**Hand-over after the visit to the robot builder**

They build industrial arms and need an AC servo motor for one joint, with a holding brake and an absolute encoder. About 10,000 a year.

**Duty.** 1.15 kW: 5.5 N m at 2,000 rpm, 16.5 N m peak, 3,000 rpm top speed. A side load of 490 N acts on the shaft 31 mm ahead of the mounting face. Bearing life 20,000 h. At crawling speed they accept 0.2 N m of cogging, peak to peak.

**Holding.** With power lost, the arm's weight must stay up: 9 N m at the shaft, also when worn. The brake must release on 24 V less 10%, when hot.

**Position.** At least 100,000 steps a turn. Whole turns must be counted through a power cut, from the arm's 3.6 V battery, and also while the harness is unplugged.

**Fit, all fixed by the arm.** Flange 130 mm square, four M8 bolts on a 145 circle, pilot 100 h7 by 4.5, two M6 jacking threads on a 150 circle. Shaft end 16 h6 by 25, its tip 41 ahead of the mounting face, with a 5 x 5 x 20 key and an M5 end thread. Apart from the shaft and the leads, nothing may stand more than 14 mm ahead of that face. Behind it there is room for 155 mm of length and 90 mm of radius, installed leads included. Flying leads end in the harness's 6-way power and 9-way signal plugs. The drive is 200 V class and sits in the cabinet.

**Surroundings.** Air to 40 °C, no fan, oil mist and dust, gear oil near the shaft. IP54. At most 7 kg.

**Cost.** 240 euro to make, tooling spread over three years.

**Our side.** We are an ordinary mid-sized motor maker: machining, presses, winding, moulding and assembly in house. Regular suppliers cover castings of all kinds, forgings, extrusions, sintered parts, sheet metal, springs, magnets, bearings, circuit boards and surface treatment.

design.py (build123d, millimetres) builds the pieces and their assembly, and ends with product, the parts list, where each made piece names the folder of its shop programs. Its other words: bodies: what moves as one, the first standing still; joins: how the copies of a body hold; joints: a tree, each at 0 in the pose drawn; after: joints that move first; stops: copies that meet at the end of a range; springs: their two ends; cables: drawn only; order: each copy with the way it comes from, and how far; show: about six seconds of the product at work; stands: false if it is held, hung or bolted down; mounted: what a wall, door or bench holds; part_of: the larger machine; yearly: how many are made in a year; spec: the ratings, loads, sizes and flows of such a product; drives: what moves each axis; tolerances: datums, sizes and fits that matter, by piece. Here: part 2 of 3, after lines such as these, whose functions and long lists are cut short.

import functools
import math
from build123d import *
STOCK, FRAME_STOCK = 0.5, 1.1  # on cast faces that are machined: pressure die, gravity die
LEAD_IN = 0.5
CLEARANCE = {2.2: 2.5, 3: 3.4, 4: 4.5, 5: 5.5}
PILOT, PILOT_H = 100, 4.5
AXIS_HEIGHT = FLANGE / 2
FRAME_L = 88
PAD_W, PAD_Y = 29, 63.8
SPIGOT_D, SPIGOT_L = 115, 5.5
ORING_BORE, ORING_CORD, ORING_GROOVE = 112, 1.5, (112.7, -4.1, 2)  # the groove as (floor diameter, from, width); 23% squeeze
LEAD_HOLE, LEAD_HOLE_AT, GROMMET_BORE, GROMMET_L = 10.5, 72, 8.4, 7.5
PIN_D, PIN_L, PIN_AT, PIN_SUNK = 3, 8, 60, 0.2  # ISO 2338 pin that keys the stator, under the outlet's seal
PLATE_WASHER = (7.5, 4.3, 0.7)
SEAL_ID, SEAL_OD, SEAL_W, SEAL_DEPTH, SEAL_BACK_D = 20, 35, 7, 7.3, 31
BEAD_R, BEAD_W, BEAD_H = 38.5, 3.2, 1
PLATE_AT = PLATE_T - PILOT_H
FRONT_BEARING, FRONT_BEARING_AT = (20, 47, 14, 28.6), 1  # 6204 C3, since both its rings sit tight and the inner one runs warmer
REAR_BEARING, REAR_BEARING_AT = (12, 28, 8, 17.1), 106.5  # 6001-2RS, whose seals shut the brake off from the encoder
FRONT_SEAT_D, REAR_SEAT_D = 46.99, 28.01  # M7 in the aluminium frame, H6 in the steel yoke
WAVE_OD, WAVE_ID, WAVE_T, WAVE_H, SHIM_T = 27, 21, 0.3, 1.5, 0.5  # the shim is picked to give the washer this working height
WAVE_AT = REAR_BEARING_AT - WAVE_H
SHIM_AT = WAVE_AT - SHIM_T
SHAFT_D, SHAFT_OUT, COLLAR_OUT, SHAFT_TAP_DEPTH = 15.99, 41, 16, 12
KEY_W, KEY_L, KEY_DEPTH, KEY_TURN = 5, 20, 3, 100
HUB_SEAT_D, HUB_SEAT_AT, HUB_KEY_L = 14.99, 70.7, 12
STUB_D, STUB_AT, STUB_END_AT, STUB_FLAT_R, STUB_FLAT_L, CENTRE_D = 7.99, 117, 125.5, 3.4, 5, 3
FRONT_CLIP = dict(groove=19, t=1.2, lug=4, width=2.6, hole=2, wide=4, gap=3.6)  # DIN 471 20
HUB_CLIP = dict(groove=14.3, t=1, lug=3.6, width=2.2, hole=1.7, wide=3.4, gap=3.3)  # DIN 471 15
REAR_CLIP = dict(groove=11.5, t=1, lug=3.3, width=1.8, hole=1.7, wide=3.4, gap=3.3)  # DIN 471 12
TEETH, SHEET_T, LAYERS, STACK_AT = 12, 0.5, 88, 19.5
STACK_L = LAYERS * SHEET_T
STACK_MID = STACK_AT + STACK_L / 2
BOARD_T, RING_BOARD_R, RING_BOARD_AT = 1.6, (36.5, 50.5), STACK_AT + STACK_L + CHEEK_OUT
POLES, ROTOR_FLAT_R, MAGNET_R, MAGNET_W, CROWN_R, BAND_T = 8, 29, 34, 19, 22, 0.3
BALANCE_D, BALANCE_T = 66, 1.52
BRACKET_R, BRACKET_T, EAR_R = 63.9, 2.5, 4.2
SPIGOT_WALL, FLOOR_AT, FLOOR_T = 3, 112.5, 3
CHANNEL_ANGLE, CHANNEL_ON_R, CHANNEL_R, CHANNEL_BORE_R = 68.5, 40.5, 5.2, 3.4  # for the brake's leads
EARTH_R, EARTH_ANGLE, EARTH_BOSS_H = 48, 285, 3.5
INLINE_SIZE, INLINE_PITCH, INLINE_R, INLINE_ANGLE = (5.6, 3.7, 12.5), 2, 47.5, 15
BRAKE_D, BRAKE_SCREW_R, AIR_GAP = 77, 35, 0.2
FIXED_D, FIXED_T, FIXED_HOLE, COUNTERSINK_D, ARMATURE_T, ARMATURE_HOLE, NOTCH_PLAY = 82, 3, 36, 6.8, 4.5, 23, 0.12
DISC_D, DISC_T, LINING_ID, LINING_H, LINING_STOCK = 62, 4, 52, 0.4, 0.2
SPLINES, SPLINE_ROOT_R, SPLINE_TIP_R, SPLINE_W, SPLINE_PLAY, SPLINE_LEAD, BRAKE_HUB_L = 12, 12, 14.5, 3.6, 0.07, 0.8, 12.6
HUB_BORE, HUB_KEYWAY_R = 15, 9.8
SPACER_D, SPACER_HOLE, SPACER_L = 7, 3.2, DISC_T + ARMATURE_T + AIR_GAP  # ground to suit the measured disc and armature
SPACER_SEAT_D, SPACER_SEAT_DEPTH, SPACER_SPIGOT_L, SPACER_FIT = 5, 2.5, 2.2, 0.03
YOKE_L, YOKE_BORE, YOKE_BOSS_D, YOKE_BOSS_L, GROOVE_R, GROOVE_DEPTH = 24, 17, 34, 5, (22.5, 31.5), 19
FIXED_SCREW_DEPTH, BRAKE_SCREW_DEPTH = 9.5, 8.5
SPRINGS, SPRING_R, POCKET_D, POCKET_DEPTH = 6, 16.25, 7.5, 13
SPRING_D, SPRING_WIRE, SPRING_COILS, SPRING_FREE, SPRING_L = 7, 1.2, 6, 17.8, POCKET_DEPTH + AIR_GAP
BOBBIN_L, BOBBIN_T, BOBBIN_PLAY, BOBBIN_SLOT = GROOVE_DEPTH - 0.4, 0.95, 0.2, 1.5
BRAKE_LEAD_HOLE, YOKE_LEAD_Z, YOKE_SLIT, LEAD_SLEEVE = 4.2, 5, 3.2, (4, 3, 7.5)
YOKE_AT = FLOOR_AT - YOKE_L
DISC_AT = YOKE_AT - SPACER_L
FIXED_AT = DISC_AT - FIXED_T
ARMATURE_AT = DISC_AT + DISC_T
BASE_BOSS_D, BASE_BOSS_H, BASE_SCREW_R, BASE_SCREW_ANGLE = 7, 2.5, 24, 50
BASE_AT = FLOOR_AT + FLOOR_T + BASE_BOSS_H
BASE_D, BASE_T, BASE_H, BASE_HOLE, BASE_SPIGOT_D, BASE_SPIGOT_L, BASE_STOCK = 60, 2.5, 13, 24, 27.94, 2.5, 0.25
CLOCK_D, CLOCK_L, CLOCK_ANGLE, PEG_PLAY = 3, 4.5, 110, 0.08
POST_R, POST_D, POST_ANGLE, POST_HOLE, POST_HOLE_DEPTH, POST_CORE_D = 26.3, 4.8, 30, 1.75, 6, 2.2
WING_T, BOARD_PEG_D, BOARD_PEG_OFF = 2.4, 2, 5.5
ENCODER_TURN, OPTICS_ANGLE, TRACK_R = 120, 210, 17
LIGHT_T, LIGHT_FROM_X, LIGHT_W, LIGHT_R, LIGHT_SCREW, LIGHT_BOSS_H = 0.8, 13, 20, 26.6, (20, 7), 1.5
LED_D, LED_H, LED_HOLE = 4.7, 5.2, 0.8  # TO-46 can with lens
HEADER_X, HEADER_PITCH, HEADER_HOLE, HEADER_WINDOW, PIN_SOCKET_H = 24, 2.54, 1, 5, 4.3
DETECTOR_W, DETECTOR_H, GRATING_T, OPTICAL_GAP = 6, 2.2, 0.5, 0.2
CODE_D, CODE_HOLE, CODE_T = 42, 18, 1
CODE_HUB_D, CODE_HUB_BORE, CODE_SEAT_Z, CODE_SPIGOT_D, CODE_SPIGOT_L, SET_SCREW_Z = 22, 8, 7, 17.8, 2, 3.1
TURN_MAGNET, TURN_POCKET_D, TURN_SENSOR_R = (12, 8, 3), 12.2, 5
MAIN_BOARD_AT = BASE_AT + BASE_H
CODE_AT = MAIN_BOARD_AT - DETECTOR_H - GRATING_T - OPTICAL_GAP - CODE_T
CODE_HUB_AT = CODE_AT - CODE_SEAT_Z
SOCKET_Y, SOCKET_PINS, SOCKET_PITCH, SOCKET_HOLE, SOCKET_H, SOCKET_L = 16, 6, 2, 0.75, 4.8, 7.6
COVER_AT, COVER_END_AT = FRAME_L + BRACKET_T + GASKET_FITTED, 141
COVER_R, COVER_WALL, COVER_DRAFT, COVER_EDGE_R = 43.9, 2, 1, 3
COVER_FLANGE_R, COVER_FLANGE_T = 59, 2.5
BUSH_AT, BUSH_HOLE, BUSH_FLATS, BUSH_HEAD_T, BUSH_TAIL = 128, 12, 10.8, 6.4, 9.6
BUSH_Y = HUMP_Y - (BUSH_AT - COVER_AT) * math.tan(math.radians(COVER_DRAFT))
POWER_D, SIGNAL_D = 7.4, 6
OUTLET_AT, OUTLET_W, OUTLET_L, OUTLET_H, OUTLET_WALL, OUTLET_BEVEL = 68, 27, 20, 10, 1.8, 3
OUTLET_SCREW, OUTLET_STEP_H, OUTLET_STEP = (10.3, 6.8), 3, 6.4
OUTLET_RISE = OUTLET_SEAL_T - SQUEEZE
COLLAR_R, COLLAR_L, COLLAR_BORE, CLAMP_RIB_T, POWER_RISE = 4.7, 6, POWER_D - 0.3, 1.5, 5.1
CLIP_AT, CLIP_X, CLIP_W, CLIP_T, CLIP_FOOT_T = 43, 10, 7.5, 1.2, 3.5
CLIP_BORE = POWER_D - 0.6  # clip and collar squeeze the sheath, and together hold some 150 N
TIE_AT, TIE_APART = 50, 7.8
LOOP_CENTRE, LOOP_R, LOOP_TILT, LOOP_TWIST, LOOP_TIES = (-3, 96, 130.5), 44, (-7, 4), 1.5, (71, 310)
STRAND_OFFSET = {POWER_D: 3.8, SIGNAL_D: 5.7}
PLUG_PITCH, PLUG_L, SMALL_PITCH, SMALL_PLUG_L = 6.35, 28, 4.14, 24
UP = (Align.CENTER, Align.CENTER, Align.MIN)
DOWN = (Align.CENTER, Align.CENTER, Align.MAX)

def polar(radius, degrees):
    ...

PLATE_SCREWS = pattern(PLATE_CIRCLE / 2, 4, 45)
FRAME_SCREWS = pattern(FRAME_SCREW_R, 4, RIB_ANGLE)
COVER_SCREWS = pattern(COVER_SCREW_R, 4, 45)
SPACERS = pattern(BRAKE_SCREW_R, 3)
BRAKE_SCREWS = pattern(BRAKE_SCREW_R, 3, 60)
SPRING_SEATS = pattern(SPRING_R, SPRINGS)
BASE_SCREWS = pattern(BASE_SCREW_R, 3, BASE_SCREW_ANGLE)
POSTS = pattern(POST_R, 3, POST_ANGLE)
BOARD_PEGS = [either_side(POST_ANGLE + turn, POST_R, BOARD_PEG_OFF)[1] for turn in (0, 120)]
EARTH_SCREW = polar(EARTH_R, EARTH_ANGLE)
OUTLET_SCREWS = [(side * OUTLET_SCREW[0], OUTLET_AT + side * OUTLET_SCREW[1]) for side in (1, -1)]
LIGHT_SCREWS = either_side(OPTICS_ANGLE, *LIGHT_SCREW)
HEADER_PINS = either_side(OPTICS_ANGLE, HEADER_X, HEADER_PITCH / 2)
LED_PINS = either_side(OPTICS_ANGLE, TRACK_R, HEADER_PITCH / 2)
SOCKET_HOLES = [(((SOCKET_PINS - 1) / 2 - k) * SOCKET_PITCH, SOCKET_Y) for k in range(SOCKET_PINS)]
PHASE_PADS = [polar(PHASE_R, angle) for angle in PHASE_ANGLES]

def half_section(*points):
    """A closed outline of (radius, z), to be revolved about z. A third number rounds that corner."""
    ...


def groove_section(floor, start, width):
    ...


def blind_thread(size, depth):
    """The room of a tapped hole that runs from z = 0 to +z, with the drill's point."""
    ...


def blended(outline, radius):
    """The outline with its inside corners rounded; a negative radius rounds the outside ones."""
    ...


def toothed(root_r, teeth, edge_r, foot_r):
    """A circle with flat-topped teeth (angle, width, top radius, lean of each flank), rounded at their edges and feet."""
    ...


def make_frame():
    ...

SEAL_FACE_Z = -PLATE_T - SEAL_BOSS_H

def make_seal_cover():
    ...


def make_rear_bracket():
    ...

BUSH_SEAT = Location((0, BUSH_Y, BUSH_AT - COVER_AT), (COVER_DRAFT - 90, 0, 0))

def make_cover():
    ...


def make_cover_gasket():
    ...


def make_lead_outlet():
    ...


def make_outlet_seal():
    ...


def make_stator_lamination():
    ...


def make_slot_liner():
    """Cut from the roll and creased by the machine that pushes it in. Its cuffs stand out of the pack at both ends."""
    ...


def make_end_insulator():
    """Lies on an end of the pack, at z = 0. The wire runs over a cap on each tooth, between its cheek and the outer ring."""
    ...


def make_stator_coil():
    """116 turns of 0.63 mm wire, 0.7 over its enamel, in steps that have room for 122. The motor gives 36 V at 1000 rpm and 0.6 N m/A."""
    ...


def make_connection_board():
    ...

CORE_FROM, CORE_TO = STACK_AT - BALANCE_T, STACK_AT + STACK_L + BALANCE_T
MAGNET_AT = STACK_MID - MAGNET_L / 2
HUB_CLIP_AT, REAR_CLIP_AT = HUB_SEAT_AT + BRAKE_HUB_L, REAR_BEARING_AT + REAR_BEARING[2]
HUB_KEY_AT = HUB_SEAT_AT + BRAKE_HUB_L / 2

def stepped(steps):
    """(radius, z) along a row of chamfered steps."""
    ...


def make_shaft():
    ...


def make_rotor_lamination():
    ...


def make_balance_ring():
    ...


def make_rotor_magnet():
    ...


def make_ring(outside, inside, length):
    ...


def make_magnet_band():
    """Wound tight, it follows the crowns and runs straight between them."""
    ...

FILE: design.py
# ---------------------------------------------------------------- brake


def spline_outline(play):
    teeth = [(360 * k / SPLINES, SPLINE_W + 2 * play, SPLINE_TIP_R + 2 * play, (0, 0)) for k in range(SPLINES)]
    return toothed(SPLINE_ROOT_R + 2 * play, teeth, 0.6, 0.5)


def splined_body():
    """The teeth have a lead-in at the rear, from where the friction disc comes."""
    low = BRAKE_HUB_L - SPLINE_LEAD
    with BuildPart() as body:
        extrude(spline_outline(0), amount=BRAKE_HUB_L)
        revolve(half_section((SPLINE_TIP_R - 1.6, BRAKE_HUB_L), (SPLINE_TIP_R - 0.2, low), (SPLINE_TIP_R + 1, low), (SPLINE_TIP_R + 1, BRAKE_HUB_L)), Axis.Z,
                mode=Mode.SUBTRACT)
    return body.part


def make_brake_hub():
    with BuildPart() as hub:
        add(splined_body())
        with BuildSketch():
            Circle(HUB_BORE / 2)
            Rectangle(HUB_KEYWAY_R, KEY_W, align=(Align.MIN, Align.CENTER))
        extrude(amount=BRAKE_HUB_L, mode=Mode.SUBTRACT)
    return hub.part


def friction_blank():
    """As moulded, with stock on both linings."""
    inner, rim, low, high = LINING_ID / 2, DISC_D / 2, -LINING_STOCK, DISC_T + LINING_STOCK
    with BuildPart() as blank:
        revolve(half_section((0, LINING_H), (inner - 1, LINING_H), (inner, low), (rim - 0.1, low), (rim, high), (inner, high), (inner - 1, DISC_T - LINING_H),
                             (0, DISC_T - LINING_H)), Axis.Z)
        extrude(spline_outline(SPLINE_PLAY), amount=DISC_T, mode=Mode.SUBTRACT)
    return blank.part


def make_friction_disc():
    with BuildPart() as disc:
        add(friction_blank())
        Cylinder(DISC_D, DISC_T, align=UP, mode=Mode.INTERSECT)
    return disc.part


def make_fixed_plate():
    sink = (COUNTERSINK_D - CLEARANCE[3]) / 2
    with BuildPart() as plate:
        add(make_ring(FIXED_D, FIXED_HOLE, FIXED_T))
        with Locations(*SPACERS):
            Cylinder(CLEARANCE[3] / 2, FIXED_T, align=UP, mode=Mode.SUBTRACT)
            Cone(COUNTERSINK_D / 2, CLEARANCE[3] / 2, sink, align=UP, mode=Mode.SUBTRACT)
    return plate.part


def make_armature():
    notch = SPACER_D + NOTCH_PLAY
    with BuildSketch() as flat:
        Circle(BRAKE_D / 2)
        with PolarLocations(BRAKE_SCREW_R - notch / 2, len(SPACERS)):
            SlotOverall(4 * notch, notch, align=(Align.MIN, Align.CENTER), mode=Mode.SUBTRACT)
    with BuildPart() as plate:
        extrude(blended(flat.sketch, -1.5), amount=ARMATURE_T)
        Cylinder(ARMATURE_HOLE / 2, ARMATURE_T, align=UP, mode=Mode.SUBTRACT)
    return plate.part


SPACER_END_Z = SPACER_L + SPACER_SPIGOT_L
SPACER_STEPS = [(SPACER_SEAT_D + SPACER_FIT, SPACER_END_Z, SPACER_L, (0.3, 0.3)), (SPACER_D, SPACER_L, 0, (0, 0))]


def make_brake_spacer():
    with BuildPart() as spacer:
        revolve(half_section((SPACER_HOLE / 2, SPACER_END_Z), *stepped(SPACER_STEPS), (SPACER_HOLE / 2, 0)), Axis.Z)
    return spacer.part


def make_brake_spring():
    return make_ring(SPRING_D, SPRING_D - 2 * SPRING_WIRE, SPRING_L)


# The yoke's boss pilots it in the bracket, and its bore takes the rear bearing and pilots the encoder base.
YOKE_END_Z, YOKE_SEAT_Z = YOKE_L + YOKE_BOSS_L, SHIM_AT - YOKE_AT
YOKE_STEPS = [(YOKE_BOSS_D - 0.03, YOKE_END_Z, YOKE_L, (LEAD_IN, LEAD_IN)), (BRAKE_D, YOKE_L, LEAD_IN, (LEAD_IN, LEAD_IN))]
YOKE_BORE_CUT = [(REAR_SEAT_D / 2 + 0.3, YOKE_END_Z), (REAR_SEAT_D / 2, YOKE_END_Z - LEAD_IN), (REAR_SEAT_D / 2, YOKE_SEAT_Z), (YOKE_BORE / 2, YOKE_SEAT_Z),
                 (YOKE_BORE / 2, LEAD_IN)]


def make_brake_yoke():
    with BuildPart() as yoke:
        revolve(half_section(*stepped(YOKE_STEPS), (BRAKE_D / 2 - LEAD_IN, 0), (YOKE_BORE / 2 + LEAD_IN, 0), *YOKE_BORE_CUT[::-1]), Axis.Z)
        add(make_ring(2 * GROOVE_R[1], 2 * GROOVE_R[0], GROOVE_DEPTH), mode=Mode.SUBTRACT)
        with Locations(*SPRING_SEATS):
            Cylinder(POCKET_D / 2, POCKET_DEPTH, align=UP, mode=Mode.SUBTRACT)
        with Locations(*SPACERS):
            Cylinder(SPACER_SEAT_D / 2, SPACER_SEAT_DEPTH, align=UP, mode=Mode.SUBTRACT)
            add(blind_thread(3, FIXED_SCREW_DEPTH), mode=Mode.SUBTRACT)
        with Locations(*[Location((x, y, YOKE_L), (180, 0, 0)) for x, y in BRAKE_SCREWS]):
            add(blind_thread(4, BRAKE_SCREW_DEPTH), mode=Mode.SUBTRACT)
        with Locations(Rot(0, 0, CHANNEL_ANGLE) * Pos(GROOVE_R[1] - 1, 0, YOKE_LEAD_Z)):  # the leads drop through the slit as the coil goes in
            Box(10, YOKE_SLIT, YOKE_LEAD_Z, align=(Align.MIN, Align.CENTER, Align.MAX), mode=Mode.SUBTRACT)
            with Locations(Rot(0, 90, 0)):
                Cylinder(BRAKE_LEAD_HOLE / 2, 10, align=UP, mode=Mode.SUBTRACT)
    return yoke.part


BOBBIN_R = (GROOVE_R[0] + BOBBIN_PLAY, GROOVE_R[1] - BOBBIN_PLAY)
BOBBIN_CORE_R, BOBBIN_ROOT_T = BOBBIN_R[0] + BOBBIN_T + 0.2, BOBBIN_T + 0.25


def make_brake_bobbin():
    with BuildPart() as bobbin:
        revolve(half_section((BOBBIN_R[0], 0), (BOBBIN_R[1], 0), (BOBBIN_R[1], BOBBIN_T), (BOBBIN_CORE_R, BOBBIN_ROOT_T, 0.4),
                             (BOBBIN_CORE_R, BOBBIN_L - BOBBIN_ROOT_T, 0.4),
                             (BOBBIN_R[1], BOBBIN_L - BOBBIN_T), (BOBBIN_R[1], BOBBIN_L), (BOBBIN_R[0] + 0.2, BOBBIN_L)), Axis.Z)
        with Locations((BOBBIN_CORE_R + 0.5, 0)):  # the start wire leaves by this slot
            Box(10, BOBBIN_SLOT, BOBBIN_ROOT_T, align=(Align.MIN, Align.CENTER, Align.MIN), mode=Mode.SUBTRACT)
    return bobbin.part


def make_brake_coil():
    """930 turns of 0.315 mm wire: 35 ohm. The splices to its leads lie in the sleeve."""
    outside, length = BOBBIN_R[1] - 0.4, BOBBIN_L - 2 * BOBBIN_ROOT_T
    with BuildPart() as coil:
        revolve(half_section((BOBBIN_CORE_R, 0, 0.45), (outside, 0), (outside, length), (BOBBIN_CORE_R, length, 0.45)), Axis.Z)
    return coil.part


# ---------------------------------------------------------------- encoder


def post_cores():
    with BuildPart() as cores:
        with Locations(*POSTS):
            Cone(POST_CORE_D / 2 + 0.1, POST_CORE_D / 2, BASE_H - POST_HOLE_DEPTH - 1.5, align=UP)
    return cores.part


def encoder_base_moulding():
    """Open between its posts, for the feeler and the key that set the optical gap."""
    rim, spigot, hole, end = BASE_D / 2, BASE_SPIGOT_D / 2 + BASE_STOCK, BASE_HOLE / 2, -BASE_SPIGOT_L
    with BuildPart() as base:
        revolve(half_section((hole, 0), (hole + 0.1, end), (spigot - 0.6, end), (spigot, end + 0.6), (spigot, 0), (rim, 0), (rim - 0.05, BASE_T),
                             (hole + 0.1, BASE_T)), Axis.Z)
        with BuildSketch(Plane.XY.offset(BASE_H)):  # wings, which carry the board's pegs
            with PolarLocations(POST_R, len(POSTS), POST_ANGLE):
                with Locations((0, -BOARD_PEG_OFF / 2 - 0.5)):
                    SlotCenterToCenter(BOARD_PEG_OFF - 1, WING_T, rotation=90)
        extrude(amount=BASE_T - BASE_H, taper=-1)
        with Locations(*[(x, y, BASE_H) for x, y in POSTS]):
            Cone(POST_D / 2 + 0.2, POST_D / 2, BASE_H - BASE_T, align=DOWN)
            Cone(POST_HOLE / 2 - 0.03, POST_HOLE / 2 + 0.03, POST_HOLE_DEPTH, align=DOWN, mode=Mode.SUBTRACT)
        add(post_cores(), mode=Mode.SUBTRACT)
        with Locations(*[(x, y, BASE_H) for x, y in BOARD_PEGS]):
            Cylinder((BOARD_PEG_D - PEG_PLAY) / 2, BOARD_T, align=UP)
        chamfer(base.edges().group_by(Axis.Z)[-1], 0.3)
        with Locations(polar(BASE_SCREW_R, CLOCK_ANGLE)):
            Cylinder((CLOCK_D - PEG_PLAY) / 2, CLOCK_L, align=DOWN)
        chamfer(base.edges().sort_by(Axis.Z)[0], 0.3)
        with Locations(*LIGHT_SCREWS):
            Cone(POST_D / 2 - 0.1, POST_D / 2, LIGHT_BOSS_H, align=DOWN)
            Cylinder(POST_HOLE / 2, 2 * BASE_T, mode=Mode.SUBTRACT)
        with BuildSketch():
            with Locations(*BASE_SCREWS):
                Circle(CLEARANCE[3] / 2)
            with PolarLocations((TRACK_R + HEADER_X) / 2, 1, OPTICS_ANGLE):  # for the pins under the light board
                SlotCenterToCenter(HEADER_X - TRACK_R, HEADER_WINDOW)
        extrude(amount=BASE_T, mode=Mode.SUBTRACT)
    return base.part


def make_encoder_base():
    with BuildPart() as base:
        add(encoder_base_moulding())
        revolve(groove_section(BASE_SPIGOT_D, -BASE_SPIGOT_L, BASE_SPIGOT_L), Axis.Z, mode=Mode.SUBTRACT)
    return base.part


CODE_HUB_L = CODE_SEAT_Z + CODE_SPIGOT_L
TURN_MAGNET_Z = CODE_HUB_L - TURN_MAGNET[2]
CODE_STEPS = [(CODE_SPIGOT_D, CODE_HUB_L, CODE_SEAT_Z, (0.3, 0.3)), (CODE_HUB_D, CODE_SEAT_Z, 0, (0.2, 0.2))]
CODE_BORE_CUT = [(TURN_POCKET_D / 2 + 0.3, CODE_HUB_L), (TURN_POCKET_D / 2, CODE_HUB_L - 0.3), (TURN_POCKET_D / 2, TURN_MAGNET_Z),
                 (CODE_HUB_BORE / 2, TURN_MAGNET_Z), (CODE_HUB_BORE / 2, 0)]


def make_encoder_hub():
    """The code disc has room on its spigot: it is centred by its tracks, on an arbor, while the glue sets."""
    with BuildPart() as hub:
        revolve(half_section(*stepped(CODE_STEPS), *CODE_BORE_CUT[::-1]), Axis.Z)
        Cone(CODE_HUB_BORE / 2 + 0.3, CODE_HUB_BORE / 2, 0.3, align=UP, mode=Mode.SUBTRACT)
        with Locations(Location((0, 0, SET_SCREW_Z), (0, 90, 0))):
            Cylinder(3 / 2, CODE_HUB_D, align=UP, mode=Mode.SUBTRACT)
    return hub.part


def make_light_board():
    with BuildPart() as board:
        with BuildSketch():
            with PolarLocations(LIGHT_FROM_X, 1, OPTICS_ANGLE):
                Rectangle(LIGHT_R, LIGHT_W, align=(Align.MIN, Align.CENTER))
            Circle(LIGHT_R, mode=Mode.INTERSECT)
            for places, d in ((LIGHT_SCREWS, CLEARANCE[2.2]), (HEADER_PINS, HEADER_HOLE), (LED_PINS, LED_HOLE)):
                with Locations(*places):
                    Circle(d / 2, mode=Mode.SUBTRACT)
        extrude(amount=LIGHT_T)
    return board.part


def make_encoder_board():
    with BuildPart() as board:
        with BuildSketch():
            Circle(BASE_D / 2)
            for places, d in ((POSTS, CLEARANCE[2.2]), (BOARD_PEGS, BOARD_PEG_D), (HEADER_PINS, HEADER_HOLE), (SOCKET_HOLES, SOCKET_HOLE)):
                with Locations(*places):
                    Circle(d / 2, mode=Mode.SUBTRACT)
        extrude(amount=BOARD_T)
    return board.part


# ---------------------------------------------------------------- bought parts


def make_block(width, depth, height):
    with BuildPart() as block:
        Box(width, depth, height, align=UP)
    return block.part


def make_turn_magnet():
    with BuildPart() as magnet:
        add(make_ring(*TURN_MAGNET))
        fillet(magnet.edges().filter_by(GeomType.CIRCLE), 0.2)
    return magnet.part


def make_light_source():
    """Stands on z = 0; its lens makes one parallel beam, 4 across, for all three tracks."""
    with BuildPart() as led:
        revolve(half_section((0, 0), (2.7, 0), (2.7, 0.3), (LED_D / 2, 0.3), (LED_D / 2, LED_H - 1.2), (2, LED_H - 1.2), (2, LED_H, 1.15), (0, LED_H)), Axis.Z)
        with GridLocations(0, HEADER_PITCH, 1, 2):
            Cylinder(0.22, 2, align=DOWN)
    return led.part


def make_dowel_pin():
    with BuildPart() as pin:
        Cylinder(PIN_D / 2, PIN_L, align=UP)
        chamfer(pin.edges().filter_by(GeomType.CIRCLE), 0.3)
    return pin.part


def hexagon_socket(top, key, depth):
    with BuildPart() as socket:
        with BuildSketch(Plane.XY.offset(top)):
            RegularPolygon(key / 2, 6, major_radius=False)
        extrude(amount=-depth)
    return socket.part


def make_set_screw(length):
    with BuildPart() as screw:
        Cylinder(3 / 2, length, align=DOWN)
        chamfer(screw.edges().sort_by(Axis.Z)[0], 0.35)
        add(hexagon_socket(0, 1.5, 2.3), mode=Mode.SUBTRACT)
    return screw.part


def make_countersunk_screw(length):
    with BuildPart() as screw:
        revolve(half_section((0, 0), (3.36, 0), (1.5, -1.86), (1.5, 0.3 - length), (1.2, -length), (0, -length)), Axis.Z)
        add(hexagon_socket(0, 2, 1.3), mode=Mode.SUBTRACT)
    return screw.part


def make_cap_screw(d, length, head=7, key=3):
    with BuildPart() as screw:
        Cylinder(head / 2, d, align=UP)
        chamfer(screw.edges().sort_by(Axis.Z)[-1], d / 10)
        Cylinder(d / 2, length, align=DOWN)
        chamfer(screw.edges().sort_by(Axis.Z)[0], d * 0.11)
        add(hexagon_socket(d, key, 0.55 * d), mode=Mode.SUBTRACT)
    return screw.part


def make_pan_screw(d, length):
    head, high = {2.2: (4.2, 1.8), 3: (5.6, 2.4), 4: (8, 3.1)}[d]
    with BuildPart() as screw:
        Cylinder(head / 2, high, align=UP)
        fillet(screw.edges().sort_by(Axis.Z)[-1], 0.55 * high)
        Cylinder(d / 2, length, align=DOWN)
        chamfer(screw.edges().sort_by(Axis.Z)[0], d * 0.11)
        with Locations((0, 0, high)):
            for turn in (0, 90):
                Box(head / 2, d / 5, 0.55 * high, rotation=(0, 0, turn), align=DOWN, mode=Mode.SUBTRACT)
    return screw.part


def ball_track(bore, outside, width):
    """The room that the balls sweep."""
    with BuildPart() as track:
        with Locations((0, 0, width / 2)):
            Torus((bore + outside) / 4, 0.15 * (outside - bore))
    return track.part


def make_inner_ring(bore, outside, width, inner):
    with BuildPart() as ring:
        add(make_ring(inner, bore, width))
        chamfer(ring.edges().filter_by(GeomType.CIRCLE).sort_by(SortBy.RADIUS)[:2], 0.5)
        add(ball_track(bore, outside, width), mode=Mode.SUBTRACT)
    return ring.part


def make_outer_ring(bore, outside, width, inner):
    """With balls and seals, which stand back from the faces."""
    r, rim, land = inner / 2 + 0.05, outside / 2, outside / 2 - 0.13 * (outside - bore)
    with BuildPart() as ring:
        revolve(half_section((r, 0.3), (land, 0.3), (land, 0), (rim - 0.6, 0), (rim, 0.6), (rim, width - 0.6), (rim - 0.6, width), (land, width),
                             (land, width - 0.3), (r, width - 0.3)), Axis.Z)
        add(ball_track(bore, outside, width))
    return ring.part


def make_oil_seal():
    r, h, w = SEAL_ID / 2, (SEAL_OD - SEAL_ID) / 2, SEAL_W
    case = [(0.93, 0), (1, 0.1), (1, 0.9), (0.93, 1), (0.76, 1), (0.72, 0.95), (0.72, 0.28)]
    lip = [(0.3, 0.28), (0.25, 0.42), (0.3, 0.56), (0.3, 0.76), (0.36, 0.8), (0.36, 0.88), (0.3, 0.95), (0.23, 0.95), (0, 0.72), (0.205, 0.28), (0.21, 0.19),
           (0, 0.1), (0, 0.04), (0.22, 0)]
    with BuildPart() as seal:
        revolve(half_section(*[(r + a * h, b * w) for a, b in case], *[(r + a * w, b * w) for a, b in lip]), Axis.Z)
        for radius in (r + 0.35 * h, r + 0.72 * h):  # moulded rings on the air side
            Torus(radius, 0.45, mode=Mode.SUBTRACT)
    return seal.part


def make_sealant_bead():
    with BuildPart() as bead:
        with BuildSketch(Plane.XZ):
            with BuildLine():
                arc = ThreePointArc((BEAD_R - BEAD_W / 2, 0), (BEAD_R, -BEAD_H), (BEAD_R + BEAD_W / 2, 0))
                Line(arc @ 1, arc @ 0)
            make_face()
        revolve(axis=Axis.Z)
    return bead.part


def make_o_ring():
    with BuildPart() as ring:
        Torus((ORING_BORE + ORING_CORD) / 2, ORING_CORD / 2)
    return ring.part


def make_wave_washer():
    wave = (WAVE_H - WAVE_T) / 2
    rims = [Edge.make_spline([(*polar(d / 2, a), wave + wave * math.cos(math.radians(3 * a))) for a in range(0, 360, 10)], periodic=True)
            for d in (WAVE_ID, WAVE_OD)]
    with BuildPart() as washer:
        extrude(Face.make_surface_from_curves(*rims), amount=WAVE_T, dir=(0, 0, 1))
    return washer.part


def make_circlip(groove, t, lug, width, hole, wide, gap):
    inner, across = groove / 2, gap / 2 + wide / 2
    with BuildPart() as ring:
        with BuildSketch() as flat:
            with Locations((0, 0.2 * width)):
                Circle(inner + 0.8 * width)
            with Locations((-across, -0.6 * inner), (across, -0.6 * inner)):
                Rectangle(wide, inner + lug, align=(Align.CENTER, Align.MAX))
            Circle(inner + lug, mode=Mode.INTERSECT)
            Circle(inner, mode=Mode.SUBTRACT)
            Rectangle(gap, inner + 2 * lug, align=(Align.CENTER, Align.MAX), mode=Mode.SUBTRACT)
            fillet(flat.vertices(), 0.15 * width)
            down = math.sqrt((inner + lug - hole) ** 2 - across**2)
            with Locations((-across, -down), (across, -down)):
                Circle(hole / 2, mode=Mode.SUBTRACT)
        extrude(amount=t)
    return ring.part


def make_output_key():
    with BuildPart() as key:
        Box(KEY_L, KEY_W, KEY_W, align=UP)
        chamfer(key.edges(), 0.3)
    return key.part


def make_hub_key():
    with BuildPart() as key:
        with BuildSketch():
            SlotOverall(HUB_KEY_L, KEY_W)
        extrude(amount=KEY_W)
        chamfer(key.faces().sort_by(Axis.Z)[0].edges() + key.faces().sort_by(Axis.Z)[-1].edges(), 0.3)
    return key.part


LUG_T, LUG_TUBE, LUG_END, LOCK_WASHER_T = 1.6, 4.2, 14, 0.9


def make_lock_washer():
    with BuildPart() as washer:
        add(make_ring(7.6, 4.6, LOCK_WASHER_T))
        with Locations(Location((3.8, 0, LOCK_WASHER_T / 2), (30, 0, 0))):
            Box(3.8, 0.3, 4 * LOCK_WASHER_T, mode=Mode.SUBTRACT)
    return washer.part

def make_earth_lug():
    with BuildPart() as lug:
        with BuildSketch():
            Circle(4)
            with Locations((2, 0)):
                Rectangle(4.2, 8)
            Circle(4.3 / 2, mode=Mode.SUBTRACT)
        extrude(amount=LUG_T)
        with BuildSketch(Plane.YZ.offset(4)):
            with Locations((0, LUG_T / 2)):
                RectangleRounded(8, LUG_T, 0.3)
        with BuildSketch(Plane.YZ.offset(LUG_END / 2)):
            with Locations((0, LUG_TUBE / 2)):
                RectangleRounded(LUG_TUBE, LUG_TUBE, LUG_TUBE / 2 - 0.02)
        loft()
        with Locations(Location((LUG_END / 2, 0, LUG_TUBE / 2), (0, 90, 0))):
            Cylinder(LUG_TUBE / 2, LUG_END / 2, align=UP)
            Cylinder(1.3, LUG_END / 2, align=UP, mode=Mode.SUBTRACT)
    return lug.part


def bush_head():
    with BuildSketch() as head:
        Circle(7.5)
        Rectangle(15, BUSH_FLATS + 2.4, mode=Mode.INTERSECT)
    return head.sketch


def make_bush_sealant():
    # A fillet that closes the gap under the head of the bush
    with BuildPart() as bead:
        with BuildSketch():
            Circle(9)
        extrude(amount=1.2, taper=45)
        extrude(bush_head(), amount=1.2, mode=Mode.SUBTRACT)
    return bead.part


def make_cable_bush():
    with BuildPart() as bush:
        Cylinder(BUSH_HOLE / 2 - 0.1, COVER_WALL + 0.1, align=DOWN)
        with Locations((0, 0, -BUSH_TAIL)):
            Cone(BUSH_HOLE / 2 - 0.9, BUSH_HOLE / 2 + 0.5, BUSH_TAIL - COVER_WALL - 0.1, align=UP)
        Box(2 * BUSH_HOLE, BUSH_FLATS - 0.2, 3 * BUSH_TAIL, mode=Mode.INTERSECT)
        extrude(bush_head(), amount=BUSH_HEAD_T)
        fillet(bush.faces().sort_by(Axis.Z)[-1].edges(), 0.8)
        Cylinder(SIGNAL_D / 2, 3 * BUSH_TAIL, mode=Mode.SUBTRACT)
        with Locations((0, 0, -BUSH_TAIL)):
            Box(2 * BUSH_HOLE, 0.3, BUSH_TAIL, align=UP, mode=Mode.SUBTRACT)
    return bush.part


def make_cable_clip():
    """Stands on z = 0 with its screw at the origin; the cable runs along y."""
    with BuildPart() as clip:
        with BuildSketch():
            SlotCenterPoint((-CLIP_X / 2, 0), (0, 0), CLIP_W)
            with Locations((-CLIP_X, 0)):
                Rectangle(CLIP_X, CLIP_W, align=(Align.MAX, Align.CENTER), mode=Mode.SUBTRACT)
        extrude(amount=CLIP_FOOT_T)
        with Locations(Location((-CLIP_X, 0, POWER_RISE), (90, 0, 0))):
            Cylinder(CLIP_BORE / 2 + CLIP_T, CLIP_W)
            Cylinder(CLIP_BORE / 2, CLIP_W, mode=Mode.SUBTRACT)
        Cylinder(CLEARANCE[3] / 2, CLIP_FOOT_T, align=UP, mode=Mode.SUBTRACT)
    return clip.part


def make_cable_tie(first, second, apart, width=2.5, head=90):
    """Closed about z round two diameters, the second of which lies apart along +x."""
    lean = math.degrees(math.acos((first - second) / 2 / apart))
    with BuildPart() as tie:
        for extra, mode in ((0.9, Mode.ADD), (0, Mode.SUBTRACT)):
            (x0, y0), (x1, y1) = polar(first / 2 + extra, lean), polar(second / 2 + extra, lean)
            with BuildSketch():
                with BuildLine():
                    ThreePointArc((x0, y0), (-first / 2 - extra, 0), (x0, -y0))
                    Line((x0, -y0), (apart + x1, -y1))
                    ThreePointArc((apart + x1, -y1), (apart + second / 2 + extra, 0), (apart + x1, y1))
                    Line((apart + x1, y1), (x0, y0))
                make_face()
            extrude(amount=width / 2, both=True, mode=mode)
        with PolarLocations(first / 2 + 0.3, 1, head):
            Box(3.6, 4.6, width + 1.8, align=(Align.MIN, Align.CENTER, Align.CENTER))
            Box(6, 0.9, width, align=(Align.MIN, Align.CENTER, Align.CENTER))
    return tie.part


def plug_latch(length, width):
    """A rocking latch on a wall at x = 0, with its hook toward +z."""
    with BuildPart() as latch:
        with BuildSketch(Plane.XZ):
            shape = [(-0.5, 0.38), (1.8, 0.38), (2.8, 0), (4, 0), (3.2, 0.45), (3.2, 0.9), (2.4, 1), (0.8, 0.88), (0.8, 0.82), (1.9, 0.82), (1.9, 0.5),
                     (-0.5, 0.5)]
            Polygon(*[(x, z * length) for x, z in shape], align=None)
        extrude(amount=width / 2, both=True)
    return latch.part


def make_power_plug():
    """Six tubular contacts in two rows; the wires enter at z = 0."""
    body = (2 * PLUG_PITCH + 1.5, 3 * PLUG_PITCH + 1)
    with BuildPart() as plug:
        Box(body[0] + 3, body[1] + 1, 1.5, align=UP)
        with BuildSketch():
            RectangleRounded(*body, 2)
        extrude(amount=PLUG_L / 2)
        with GridLocations(PLUG_PITCH, PLUG_PITCH, 2, 3):
            Cylinder(2.7, PLUG_L, align=UP)
            Cylinder(2.2, 5, align=UP, mode=Mode.SUBTRACT)
            with Locations((0, 0, PLUG_L)):
                Cylinder(2.2, 10, align=DOWN, mode=Mode.SUBTRACT)
        with Locations((0, 0, 6)):
            with PolarLocations(body[0] / 2, 2):
                add(plug_latch(19, 7))
    return plug.part


def make_signal_plug():
    """Nine square contacts; the wires enter at z = 0."""
    body = 3 * SMALL_PITCH + 2
    with BuildPart() as plug:
        Box(body + 1.5, body + 1.5, 1, align=UP)
        Box(body, body, 0.6 * SMALL_PLUG_L, align=UP)
        with GridLocations(SMALL_PITCH, SMALL_PITCH, 3, 3):
            Box(3.6, 3.6, SMALL_PLUG_L, align=UP)
            Box(2.8, 2.8, 4, align=UP, mode=Mode.SUBTRACT)
            with Locations((0, 0, SMALL_PLUG_L)):
                Cylinder(1.2, 7, align=DOWN, mode=Mode.SUBTRACT)
        with Locations((body / 2, 0, 5)):
            add(plug_latch(14, 5))
    return plug.part


def make_bullet_terminal():
    with BuildPart() as terminal:
        revolve(half_section((1, 0), (2, 0), (2, 6), (2.8, 8), (2.8, 20), (2.1, 20), (2.1, 10), (0, 10), (0, 5), (1, 5)), Axis.Z)
    return terminal.part


def make_pin_header():
    with BuildPart() as header:
        Box(HEADER_PITCH, 2 * HEADER_PITCH, 2.5, align=UP)
        with Locations(*[(0, side * HEADER_PITCH / 2, -2.5) for side in (1, -1)]):
            Box(0.64, 0.64, 11, align=UP)
    return header.part


def make_pin_socket():
    """Hangs under the board, whose underside is z = 0."""
    with BuildPart() as socket:
        Box(2.5, 2 * HEADER_PITCH, PIN_SOCKET_H, align=DOWN)
        with GridLocations(0, HEADER_PITCH, 1, 2):
            Box(0.25, 0.6, 2.5, align=UP)
            with Locations((0, 0, -PIN_SOCKET_H)):
                Box(0.9, 0.9, PIN_SOCKET_H - 0.4, align=UP, mode=Mode.SUBTRACT)
    return socket.part


def make_brake_connector():
    """Plug and receptacle, mated; the wires enter at both ends of z."""
    width, height, length = INLINE_SIZE
    with BuildPart() as connector:
        Box(width, height, 0.75 * length, align=UP)
        Box(width - 1.2, height - 1, length, align=UP)
        with GridLocations(INLINE_PITCH, 0, 2, 1):
            with Locations((0, 0, 0), (0, 0, length)):
                Box(1.5, 1.5, 5, mode=Mode.SUBTRACT)
    return connector.part


def make_board_socket():
    """Side entry, with its pins on the x axis and its mouth toward +y."""
    width = (SOCKET_PINS + 1) * SOCKET_PITCH
    with BuildPart() as socket:
        with Locations((0, -1.35)):
            Box(width, SOCKET_L, SOCKET_H, align=(Align.CENTER, Align.MIN, Align.MIN))
        with Locations((0, 1.25, 0.6)):
            Box(width - 1.2, SOCKET_L, SOCKET_H - 1.2, align=(Align.CENTER, Align.MIN, Align.MIN), mode=Mode.SUBTRACT)
        with Locations((0, 1.25, SOCKET_H)):  # keyway
            Box(6, SOCKET_L, 1, align=(Align.CENTER, Align.MIN, Align.MAX), mode=Mode.SUBTRACT)
        with Locations(*[(x, 0) for x, _ in SOCKET_HOLES]):
            Cylinder(0.3, 2.6, align=DOWN)
    return socket.part


def make_board_plug():
    width = (SOCKET_PINS + 1) * SOCKET_PITCH
    with BuildPart() as plug:
        with Locations((0, 1.25, 0.6)):
            Box(width - 1.16, 6.8, SOCKET_H - 1.2, align=(Align.CENTER, Align.MIN, Align.MIN))
            Box(5.8, 6.8, SOCKET_H - 0.6, align=(Align.CENTER, Align.MIN, Align.MIN))
        with Locations(*[Location((x, 8.05, SOCKET_H / 2), (90, 0, 0)) for x, _ in SOCKET_HOLES]):
            Cylinder(0.7, 3, align=UP, mode=Mode.SUBTRACT)
    return plug.part


# ---------------------------------------------------------------- places

MOTOR = Location(Plane((0, 0, AXIS_HEIGHT), x_dir=(0, -1, 0), z_dir=(-1, 0, 0)))
FORWARD, UPWARD, OUTWARD = Rot(0, 180, 0), Rot(-90, 0, 0), Rot(0, 90, 0)


def seat(depth, x=0, y=0, turn=0):
    return MOTOR * Pos(x, y, depth) * Rot(0, 0, turn)


def on_rotor(depth, x=0, turn=0):
    return seat(depth, turn=KEY_TURN + turn) * Pos(x, 0, 0)


def on_encoder(depth, x=0, y=0, turn=0):
    return seat(depth, turn=ENCODER_TURN) * Pos(x, y, 0) * Rot(0, 0, turn)


def tooth(k):
    return seat(STACK_MID, turn=360 * k / TEETH)


def aimed(origin, z, x):
    z = Vector(z).normalized()
    return Location(Plane(origin, x_dir=Vector(x) - z * Vector(x).dot(z), z_dir=z))


LOOP = Location(LOOP_CENTRE, (*LOOP_TILT, 0))


def on_loop(angle):
    """On the middle line of the coiled cables: z runs with them, x points outward."""
    return LOOP * Rot(0, 0, -angle) * Pos(LOOP_R, 0, 0) * Rot(90, 0, 0)


EARTH_LUG = seat(FRAME_L - EARTH_BOSS_H, *EARTH_SCREW, EARTH_ANGLE + 90) * FORWARD
BRAKE_CONNECTOR = seat(FRAME_L - STOCK - INLINE_SIZE[1] / 2, turn=INLINE_ANGLE) * Pos(INLINE_R, INLINE_SIZE[2] / 2, 0) * Rot(90, 0, 0)
POWER_PLUG = aimed((39.5, 71, 104), (0.75, -0.34, -0.56), (0.6, 0.1, 0.7))
SIGNAL_PLUG = aimed((21, 37, 99), (0.15, -0.1, -1), (1, -0.2, 0))
SLEEVES = [aimed((8.5, 42, 75), (0.25, 0, -1), (1, 0, 0)), aimed((38, 34, 82), (-0.15, -0.35, -1), (1, 0, 0))]
TERMINALS = [aimed((17, 53, 56), (0.75, 0.45, 0.5), (0, 0, 1)), aimed((29, 26, 63), (-0.9, 0.4, -0.15), (0, 0, 1))]

if __name__ == "__main__":
    stator_lamination, rotor_lamination, balance_ring = make_stator_lamination(), make_rotor_lamination(), make_balance_ring()
    end_insulator, slot_liner, stator_coil, rotor_magnet = make_end_insulator(), make_slot_liner(), make_stator_coil(), make_rotor_magnet()
    brake_spacer, brake_spring = make_brake_spacer(), make_brake_spring()
    cap_screw, fixed_screw, frame_screw = make_cap_screw(4, 10), make_countersunk_screw(20), make_pan_screw(4, 12)
    small_screw, board_screw, light_screw = make_pan_screw(3, 8), make_pan_screw(2.2, 6.5), make_pan_screw(2.2, 4.5)
    plate_washer, small_washer = make_ring(*PLATE_WASHER), make_ring(7, 3.2, 0.5)
    bundle_tie, marker_sleeve, bullet_terminal = make_cable_tie(17.4, 17.2, 0.2, 3.6, 100), make_ring(4.6, 3.8, 13), make_bullet_terminal()
    assembly = Compound(children=[
        seat(0) * make_frame(),  # Frame-1
        seat(PLATE_AT) * make_seal_cover(),  # Seal cover-1
        *[seat(-PILOT_H, x, y) * FORWARD * plate_washer for x, y in PLATE_SCREWS],  # Seal cover washer
        *[seat(-PILOT_H - PLATE_WASHER[2], x, y) * FORWARD * cap_screw for x, y in PLATE_SCREWS],  # Seal cover screw
        seat(PLATE_AT + SEAL_FACE_Z + SEAL_DEPTH - SEAL_W) * make_oil_seal(),  # Oil seal-1
        seat(-PILOT_H) * make_sealant_bead(),  # Sealant bead-1
        seat(FRONT_BEARING_AT) * make_outer_ring(*FRONT_BEARING),  # Front bearing outer ring-1
        on_rotor(FRONT_BEARING_AT) * make_inner_ring(*FRONT_BEARING),  # Front bearing inner ring-1
        on_rotor(FRONT_BEARING_AT - FRONT_CLIP["t"]) * make_circlip(**FRONT_CLIP),  # Bearing circlip-1
        on_rotor(0) * make_shaft(),  # Shaft-1
        on_rotor(KEY_L / 2 - SHAFT_OUT, SHAFT_D / 2 - KEY_DEPTH) * OUTWARD * make_output_key(),  # Output key-1
        on_rotor(-31) * make_cable_tie(SHAFT_D, 6, 7.6, head=80),  # Key tie-1
        *[on_rotor(depth) * balance_ring for depth in (CORE_FROM, CORE_TO - BALANCE_T)],  # Balance ring
        *[on_rotor(STACK_AT + k * SHEET_T) * rotor_lamination for k in range(LAYERS)],  # Rotor lamination
        *[on_rotor(MAGNET_AT, turn=360 * k / POLES) * rotor_magnet for k in range(POLES)],  # Rotor magnet
        on_rotor(MAGNET_AT) * make_magnet_band(),  # Magnet band-1
        *[seat(STACK_AT + k * SHEET_T) * stator_lamination for k in range(LAYERS)],  # Stator lamination
        *[tooth(k + 0.5) * slot_liner for k in range(TEETH)],  # Slot liner
        *[seat(STACK_MID) * Rot(flip, 0, 0) * Pos(0, 0, STACK_L / 2) * end_insulator for flip in (180, 0)],  # End insulator
        *[tooth(k) * stator_coil for k in range(TEETH)],  # Stator coil
        seat(RING_BOARD_AT) * make_connection_board(),  # Connection board-1
        seat(PIN_AT, 0, PAD_Y - PIN_SUNK - PIN_L) * UPWARD * make_dowel_pin(),  # Stator pin-1
        seat(REAR_BEARING_AT) * make_outer_ring(*REAR_BEARING),  # Rear bearing outer ring-1
        on_rotor(REAR_BEARING_AT) * make_inner_ring(*REAR_BEARING),  # Rear bearing inner ring-1
        seat(WAVE_AT) * make_wave_washer(),  # Wave washer-1
        seat(SHIM_AT) * make_ring(WAVE_OD, WAVE_ID, SHIM_T),  # Shim-1
        on_rotor(REAR_CLIP_AT) * make_circlip(**REAR_CLIP),  # Rear circlip-1
        seat(FRAME_L) * make_rear_bracket(),  # Rear bracket-1
        seat(FRAME_L + ORING_GROOVE[1] + ORING_GROOVE[2] / 2) * make_o_ring(),  # Bracket O-ring-1
        *[seat(FRAME_L + BRACKET_T, x, y) * frame_screw for x, y in FRAME_SCREWS],  # Frame screw
        EARTH_LUG * make_earth_lug(),  # Earth lug-1
        EARTH_LUG * Pos(0, 0, LUG_T) * make_lock_washer(),  # Earth washer-1
        EARTH_LUG * Pos(0, 0, LUG_T + LOCK_WASHER_T) * make_pan_screw(4, 8),  # Earth screw-1
        on_rotor(HUB_KEY_AT, HUB_SEAT_D / 2 - KEY_DEPTH) * OUTWARD * make_hub_key(),  # Hub key-1
        on_rotor(HUB_SEAT_AT) * make_brake_hub(),  # Brake hub-1
        on_rotor(HUB_CLIP_AT) * make_circlip(**HUB_CLIP),  # Hub circlip-1
        seat(FIXED_AT) * make_fixed_plate(),  # Fixed plate-1
        *[seat(FIXED_AT, x, y) * FORWARD * fixed_screw for x, y in SPACERS],  # Fixed plate screw
        on_rotor(DISC_AT) * make_friction_disc(),  # Friction disc-1
        seat(ARMATURE_AT) * make_armature(),  # Armature-1
        *[seat(DISC_AT, x, y) * brake_spacer for x, y in SPACERS],  # Brake spacer
        *[seat(YOKE_AT - AIR_GAP, x, y) * brake_spring for x, y in SPRING_SEATS],  # Brake spring
        seat(YOKE_AT) * make_brake_yoke(),  # Brake yoke-1
        seat(YOKE_AT + GROOVE_DEPTH - BOBBIN_L, turn=CHANNEL_ANGLE) * make_brake_bobbin(),  # Brake bobbin-1
        seat(YOKE_AT + GROOVE_DEPTH - BOBBIN_L + BOBBIN_ROOT_T) * make_brake_coil(),  # Brake coil-1
        seat(YOKE_AT + YOKE_LEAD_Z, turn=CHANNEL_ANGLE) * Pos(GROOVE_R[1], 0, 0) * OUTWARD * make_ring(*LEAD_SLEEVE),  # Lead sleeve-1
        BRAKE_CONNECTOR * make_brake_connector(),  # Brake connector-1
        *[seat(FLOOR_AT + FLOOR_T, x, y) * cap_screw for x, y in BRAKE_SCREWS],  # Brake screw
        on_encoder(BASE_AT) * make_encoder_base(),  # Encoder base-1
        *[on_encoder(BASE_AT + BASE_T, x, y) * small_washer for x, y in BASE_SCREWS],  # Base washer
        *[on_encoder(BASE_AT + BASE_T + 0.5, x, y) * small_screw for x, y in BASE_SCREWS],  # Base screw
        on_encoder(BASE_AT + BASE_T) * make_light_board(),  # Light board-1
        *[on_encoder(BASE_AT + BASE_T + LIGHT_T, x, y) * light_screw for x, y in LIGHT_SCREWS],  # Light board screw
        on_encoder(BASE_AT + BASE_T + LIGHT_T, turn=OPTICS_ANGLE) * Pos(HEADER_X, 0, 0) * make_pin_header(),  # Pin header-1
        on_encoder(BASE_AT + BASE_T + LIGHT_T, turn=OPTICS_ANGLE) * Pos(TRACK_R, 0, 0) * make_light_source(),  # Light source-1
        on_rotor(CODE_HUB_AT) * make_encoder_hub(),  # Encoder hub-1
        on_rotor(CODE_AT) * make_ring(CODE_D, CODE_HOLE, CODE_T),  # Code disc-1
        on_rotor(CODE_HUB_AT + TURN_MAGNET_Z) * make_turn_magnet(),  # Turn magnet-1
        on_rotor(CODE_HUB_AT + SET_SCREW_Z, STUB_FLAT_R + 6) * OUTWARD * make_set_screw(6),  # Hub screw-1
        on_encoder(MAIN_BOARD_AT) * make_encoder_board(),  # Encoder board-1
        on_encoder(MAIN_BOARD_AT, turn=OPTICS_ANGLE) * Pos(HEADER_X, 0, 0) * make_pin_socket(),  # Pin socket-1
        on_encoder(MAIN_BOARD_AT, turn=OPTICS_ANGLE) * Pos(TRACK_R, 0, -DETECTOR_H) * make_block(DETECTOR_W, DETECTOR_W, DETECTOR_H),  # Photodiode array-1
        on_encoder(MAIN_BOARD_AT - DETECTOR_H, turn=OPTICS_ANGLE) * Pos(TRACK_R, 0, -GRATING_T) * make_block(DETECTOR_W, DETECTOR_W, GRATING_T),  # Grating-1
        *[on_encoder(MAIN_BOARD_AT + BOARD_T, x, y) * board_screw for x, y in POSTS],  # Board screw
        on_encoder(MAIN_BOARD_AT + BOARD_T, 0, SOCKET_Y) * make_board_socket(),  # Board socket-1
        on_encoder(MAIN_BOARD_AT + BOARD_T, 0, SOCKET_Y) * make_board_plug(),  # Board plug-1
        seat(FRAME_L + BRACKET_T) * make_cover_gasket(),  # Cover gasket-1
        seat(COVER_AT) * make_cover(),  # Cover-1
        *[seat(COVER_AT + COVER_FLANGE_T, x, y) * small_screw for x, y in COVER_SCREWS],  # Cover screw
        seat(COVER_AT) * BUSH_SEAT * make_cable_bush(),  # Cable bush-1
        seat(COVER_AT) * BUSH_SEAT * make_bush_sealant(),  # Bush sealant-1
        seat(OUTLET_AT, 0, PAD_Y) * UPWARD * make_outlet_seal(),  # Outlet seal-1
        seat(OUTLET_AT, 0, PAD_Y + OUTLET_RISE) * UPWARD * make_lead_outlet(),  # Lead outlet-1
        *[seat(z, x, PAD_Y + OUTLET_RISE + OUTLET_STEP_H) * UPWARD * small_screw for x, z in OUTLET_SCREWS],  # Outlet screw
        seat(CLIP_AT, CLIP_X, PAD_Y) * UPWARD * make_cable_clip(),  # Cable clip-1
        seat(CLIP_AT, CLIP_X, PAD_Y + CLIP_FOOT_T) * UPWARD * small_washer,  # Clip washer-1
        seat(CLIP_AT, CLIP_X, PAD_Y + CLIP_FOOT_T + 0.5) * UPWARD * small_screw,  # Clip screw-1
        seat(TIE_AT, 0, PAD_Y + POWER_RISE, 90) * make_cable_tie(POWER_D, SIGNAL_D, TIE_APART, head=70),  # Anchor tie-1
        *[on_loop(angle) * bundle_tie for angle in LOOP_TIES],  # Bundle tie
        POWER_PLUG * make_power_plug(),  # Power plug-1
        SIGNAL_PLUG * make_signal_plug(),  # Signal plug-1
        *[place * marker_sleeve for place in SLEEVES],  # Marker sleeve
        *[place * bullet_terminal for place in TERMINALS],  # Bullet terminal
    ])

# ---------------------------------------------------------------- cables


def way(place, point, direction):
    """A point of a cable with its direction, both given in the coordinates of a place."""
    at = (place * Pos(*point)).position
    heading = ((place * Pos(*point) * Pos(*direction)).position - at).normalized()
    return ["frame", [round(v, 2) for v in at], [round(v, 3) for v in heading]]


def coiled(d, phase, first, last):
    """A cable's turns in the bundle, in which the two are twisted round each other."""
    spot = lambda angle: (on_loop(angle) * Pos(*polar(STRAND_OFFSET[d], phase + LOOP_TWIST * angle))).position
    return [way(WORLD, spot(angle), spot(angle + 1) - spot(angle - 1)) for angle in range(first, last + 1, 20)]


def lead(d, colour, *through):
    return {"d": d, "finish": colour, "through": list(through)}


WORLD, AHEAD, ASTERN, DOWNWARD = Location(), (0, 0, -1), (0, 0, 1), (0, -1, 0)
POWER_Y, SHEATH_END_AT = PAD_Y + POWER_RISE, OUTLET_AT - OUTLET_L / 2 + COLLAR_L
SIGNAL_Y = POWER_Y + TIE_APART
power_run = [way(MOTOR, (0, POWER_Y, SHEATH_END_AT), AHEAD), way(MOTOR, (0, POWER_Y, CLIP_AT - CLIP_W / 2), AHEAD),
             way(WORLD, (-18, 6, 139), (0.75, 0.6, 0.25)), way(WORLD, (-9, 32, 143), (-0.2, 1, 0.1)), way(WORLD, (-22, 66, 148), (-0.35, 1, 0.05)),
             way(WORLD, (-31, 108, 147), (0.05, 1, -0.1)),
             *coiled(POWER_D, 40, 280, 880), way(WORLD, (-41, 117, 121), (0.7, 0.7, -0.05)), way(WORLD, (1, 114, 124), (0.7, -0.7, -0.1)),
             way(WORLD, (24, 91, 119), (0.7, -0.7, -0.2))]
signal_run = [way(MOTOR, (0, BUSH_Y - BUSH_TAIL, BUSH_AT), (0, 1, 0)), way(MOTOR, (0, BUSH_Y + BUSH_HEAD_T, BUSH_AT), (0, 1, 0)),
              way(MOTOR, (-1, SIGNAL_Y - 1.8, 104), (0, 0.17, -1)),
              way(MOTOR, (-1, SIGNAL_Y + 1.25, 63.5), AHEAD), way(MOTOR, (0, SIGNAL_Y, TIE_AT), AHEAD),
              way(WORLD, (-27, 8, 146), (0.7, 0.7, 0.2)), way(WORLD, (-19, 37, 150), (-0.25, 1, 0.1)), way(WORLD, (-30, 70, 152), (-0.3, 1, -0.1)),
              way(WORLD, (-39, 98, 145), (0, 1, -0.3)),
              *coiled(SIGNAL_D, 130, 240, 740), way(WORLD, (22, 66, 122), (-0.25, -0.65, -0.7))]

# Electrics. The drive with its fuses, overload trip and stop circuit, and the batteries, stand in the robot's cabinet.
#   Motor: U, V, W from the drive, 200 V, 9.2 A rated and 29 A peak, by plug contacts 1 to 3 and 1.25 mm2 cores to the connection board.
#     Four coils in parallel make a phase, and the phases meet in a star. Their 72 W of copper loss (7.3 A/mm2, hot) leave by the fins and the flange.
#   Earth: contact 4, by the green core to its own screw on the rear bracket. The frame meets the bracket on bare faces, under four screws.
#   Brake: 24 V, 0.68 A, 16 W from the drive's brake output, by contacts 5 and 6 and the brake connector to the coil. Its heat leaves by the bracket.
#     A stop cuts it together with the torque, and the springs close the brake.
#   Encoder: 5 V, 0.1 A and an RS-485 pair from the drive, and 3.6 V, 20 uA from its battery, by the signal plug to the board's socket.
#     The two single leads share the battery's contacts, and take a spare battery while the signal plug is out.
#   Light source: 5 V, 20 mA from the encoder board, by pin header, socket and light board.
CORES = [("red", 2, (1.1, 1.1)), ("white", 2, (-1.1, 1.1)), ("black", 2, (0, -1)), ("green", 2, (-2.2, -0.8)), ("yellow", 1.3, (1.7, -1.1)),
         ("yellow", 1.3, (2.65, -0.1))]
SIGNAL_CORES = [("red", (0, -1)), ("black", (1, -1)), ("light blue", (0, 0)), ("blue", (1, 0)), ("orange", (-1, -1)), ("grey", (-1, 1))]
RING_TOP_AT = RING_BOARD_AT + BOARD_T
SOCKET_AT, CORES_AT = MAIN_BOARD_AT + BOARD_T + SOCKET_H / 2, RING_TOP_AT + 4


def round_the_ring(radius, angle, depth, sense):
    return way(seat(depth, turn=angle), (radius, 0, 0), (0, sense, 0))


def to_brake(side):
    """Past the connector and back, so that the bracket can be drawn off before the plug is pulled."""
    x, outer, depth = side * INLINE_PITCH / 2, SPIGOT_D / 2 - 3, FRAME_L - STOCK - INLINE_SIZE[1] / 2
    return [round_the_ring(outer, 72, LEAD_HOLE_AT + 1.5 + x, -1), *[round_the_ring(outer, angle, CORES_AT - 2.5 + x, -1) for angle in (40, 15, -10)],
            way(seat((CORES_AT - 2.5 + depth + x) / 2, turn=side - 15.5), ((outer + INLINE_R + x) / 2, 0, 0), (-1, 0, 1)),
            round_the_ring(INLINE_R + x, -10, depth, 1), *[way(BRAKE_CONNECTOR, (x, 0, INLINE_SIZE[2] + z), AHEAD) for z in (2, -2)]]


def from_brake_coil(side):
    place, y = seat(YOKE_AT + YOKE_LEAD_Z, turn=CHANNEL_ANGLE), side * 0.7
    return [way(place, (BOBBIN_R[1] - 0.4, y, 0), (1, 0, 0)), way(place, (BRAKE_D / 2 - 1, y, 0), (1, 0, 0)),
            *[way(place, (CHANNEL_ON_R + 1.4, y, z), AHEAD) for z in (-4.4, -7.5)], round_the_ring(INLINE_R - 4 + y, CHANNEL_ANGLE - 7, FRAME_L - 7.5, -1),
            *[way(BRAKE_CONNECTOR, (side * INLINE_PITCH / 2, 0, z), ASTERN) for z in (-4, 2)]]


def to_phase(k):
    return [way(MOTOR, (*PHASE_PADS[k], RING_TOP_AT), (0.6 if PHASE_PADS[k][0] > 0 else -0.6, -0.8, -1.2))]


def to_earth():
    """The long way round, so that the bracket can be drawn off the shaft."""
    return [*[round_the_ring(52.5, angle, CORES_AT - 0.6, 1) for angle in (120, 160, 200, 235)],
            *[way(EARTH_LUG, (LUG_END + x, 0, LUG_TUBE / 2), (-1, 0, 0)) for x in (3, 0)]]


def to_socket(k):
    """A third of a turn of slack, so that the cover can be drawn off before the plug is pulled."""
    x, radius, rise = SOCKET_HOLES[k][0], BASE_D / 2 + 1 + 1.2 * k, 1.2 * (k - 2.5)
    return [way(MOTOR, (k % 2 * 1.2 - 1.2, BUSH_Y - BUSH_TAIL, BUSH_AT + 0.6 * rise), (-0.6, -1, 0)), round_the_ring(BASE_D / 2 + 2.5, 108, BUSH_AT + rise, 1),
            round_the_ring(radius, 160, SOCKET_AT, 1), way(on_encoder(SOCKET_AT), (x + 6, radius - 0.8, 0), (-1, 0, 0)),
            way(on_encoder(SOCKET_AT), (x, SOCKET_Y + 7, 0), DOWNWARD)]


inner_ends = [[round_the_ring(45, 65, CORES_AT, -1), *to_phase(0)], [round_the_ring(45, 115, CORES_AT, 1), *to_phase(1)],
              [round_the_ring(50.5, 62, CORES_AT - 1.6, -1), round_the_ring(47, 32, CORES_AT, -1), *to_phase(2)], to_earth(), to_brake(-1), to_brake(1)]
cables = [
    lead(POWER_D, "black rubber", *power_run),
    lead(SIGNAL_D, "black rubber", *signal_run),
    *[lead(d, f"{colour} plastic", way(MOTOR, (x, POWER_Y + y, SHEATH_END_AT), ASTERN),
           way(MOTOR, (x, PAD_Y - 0.3 + y, LEAD_HOLE_AT - 0.3 + y), (0, -1, 0.3)),
           way(MOTOR, (x, PAD_Y - GROMMET_L, LEAD_HOLE_AT + 1.4 + y), (0, -1, 0.5)), *end) for (colour, d, (x, y)), end in zip(CORES, inner_ends)],
    *[lead(1.3, "yellow plastic", *from_brake_coil(side)) for side in (-1, 1)],
    *[lead(d, f"{colour} plastic", way(WORLD, Vector(power_run[-1][1]) + Vector(0, x, y), power_run[-1][2]),
           way(POWER_PLUG, ((k % 2 - 0.5) * PLUG_PITCH, (k // 2 - 1) * PLUG_PITCH, 1), ASTERN))
      for k, (colour, d, (x, y)) in enumerate(CORES)],
    *[lead(1.1, f"{colour} plastic", *to_socket(k)) for k, (colour, _) in enumerate(SIGNAL_CORES)],
    *[lead(1.1, f"{colour} plastic", way(WORLD, Vector(signal_run[-1][1]) + Vector(*polar(1.4, 60 * k)), signal_run[-1][2]),
           way(SIGNAL_PLUG, (column * SMALL_PITCH, row * SMALL_PITCH, 1), ASTERN))
      for k, (colour, (column, row)) in enumerate(SIGNAL_CORES)],
    lead(1.8, "black plastic", way(SIGNAL_PLUG, (-SMALL_PITCH, -SMALL_PITCH, 1), AHEAD), way(WORLD, (9.5, 49, 107), (-0.85, 0.5, -0.3)),
         way(SLEEVES[0], (0, 0, 0), ASTERN), way(SLEEVES[0], (0, 0, 13), ASTERN), way(TERMINALS[0], (0, 0, 4), ASTERN)),
    lead(1.8, "black plastic", way(SIGNAL_PLUG, (-SMALL_PITCH, SMALL_PITCH, 1), AHEAD), way(WORLD, (23, 31, 105), (1, -0.2, 0)),
         way(SLEEVES[1], (0, 0, 0), ASTERN), way(SLEEVES[1], (0, 0, 13), ASTERN), way(TERMINALS[1], (0, 0, 4), ASTERN)),
]
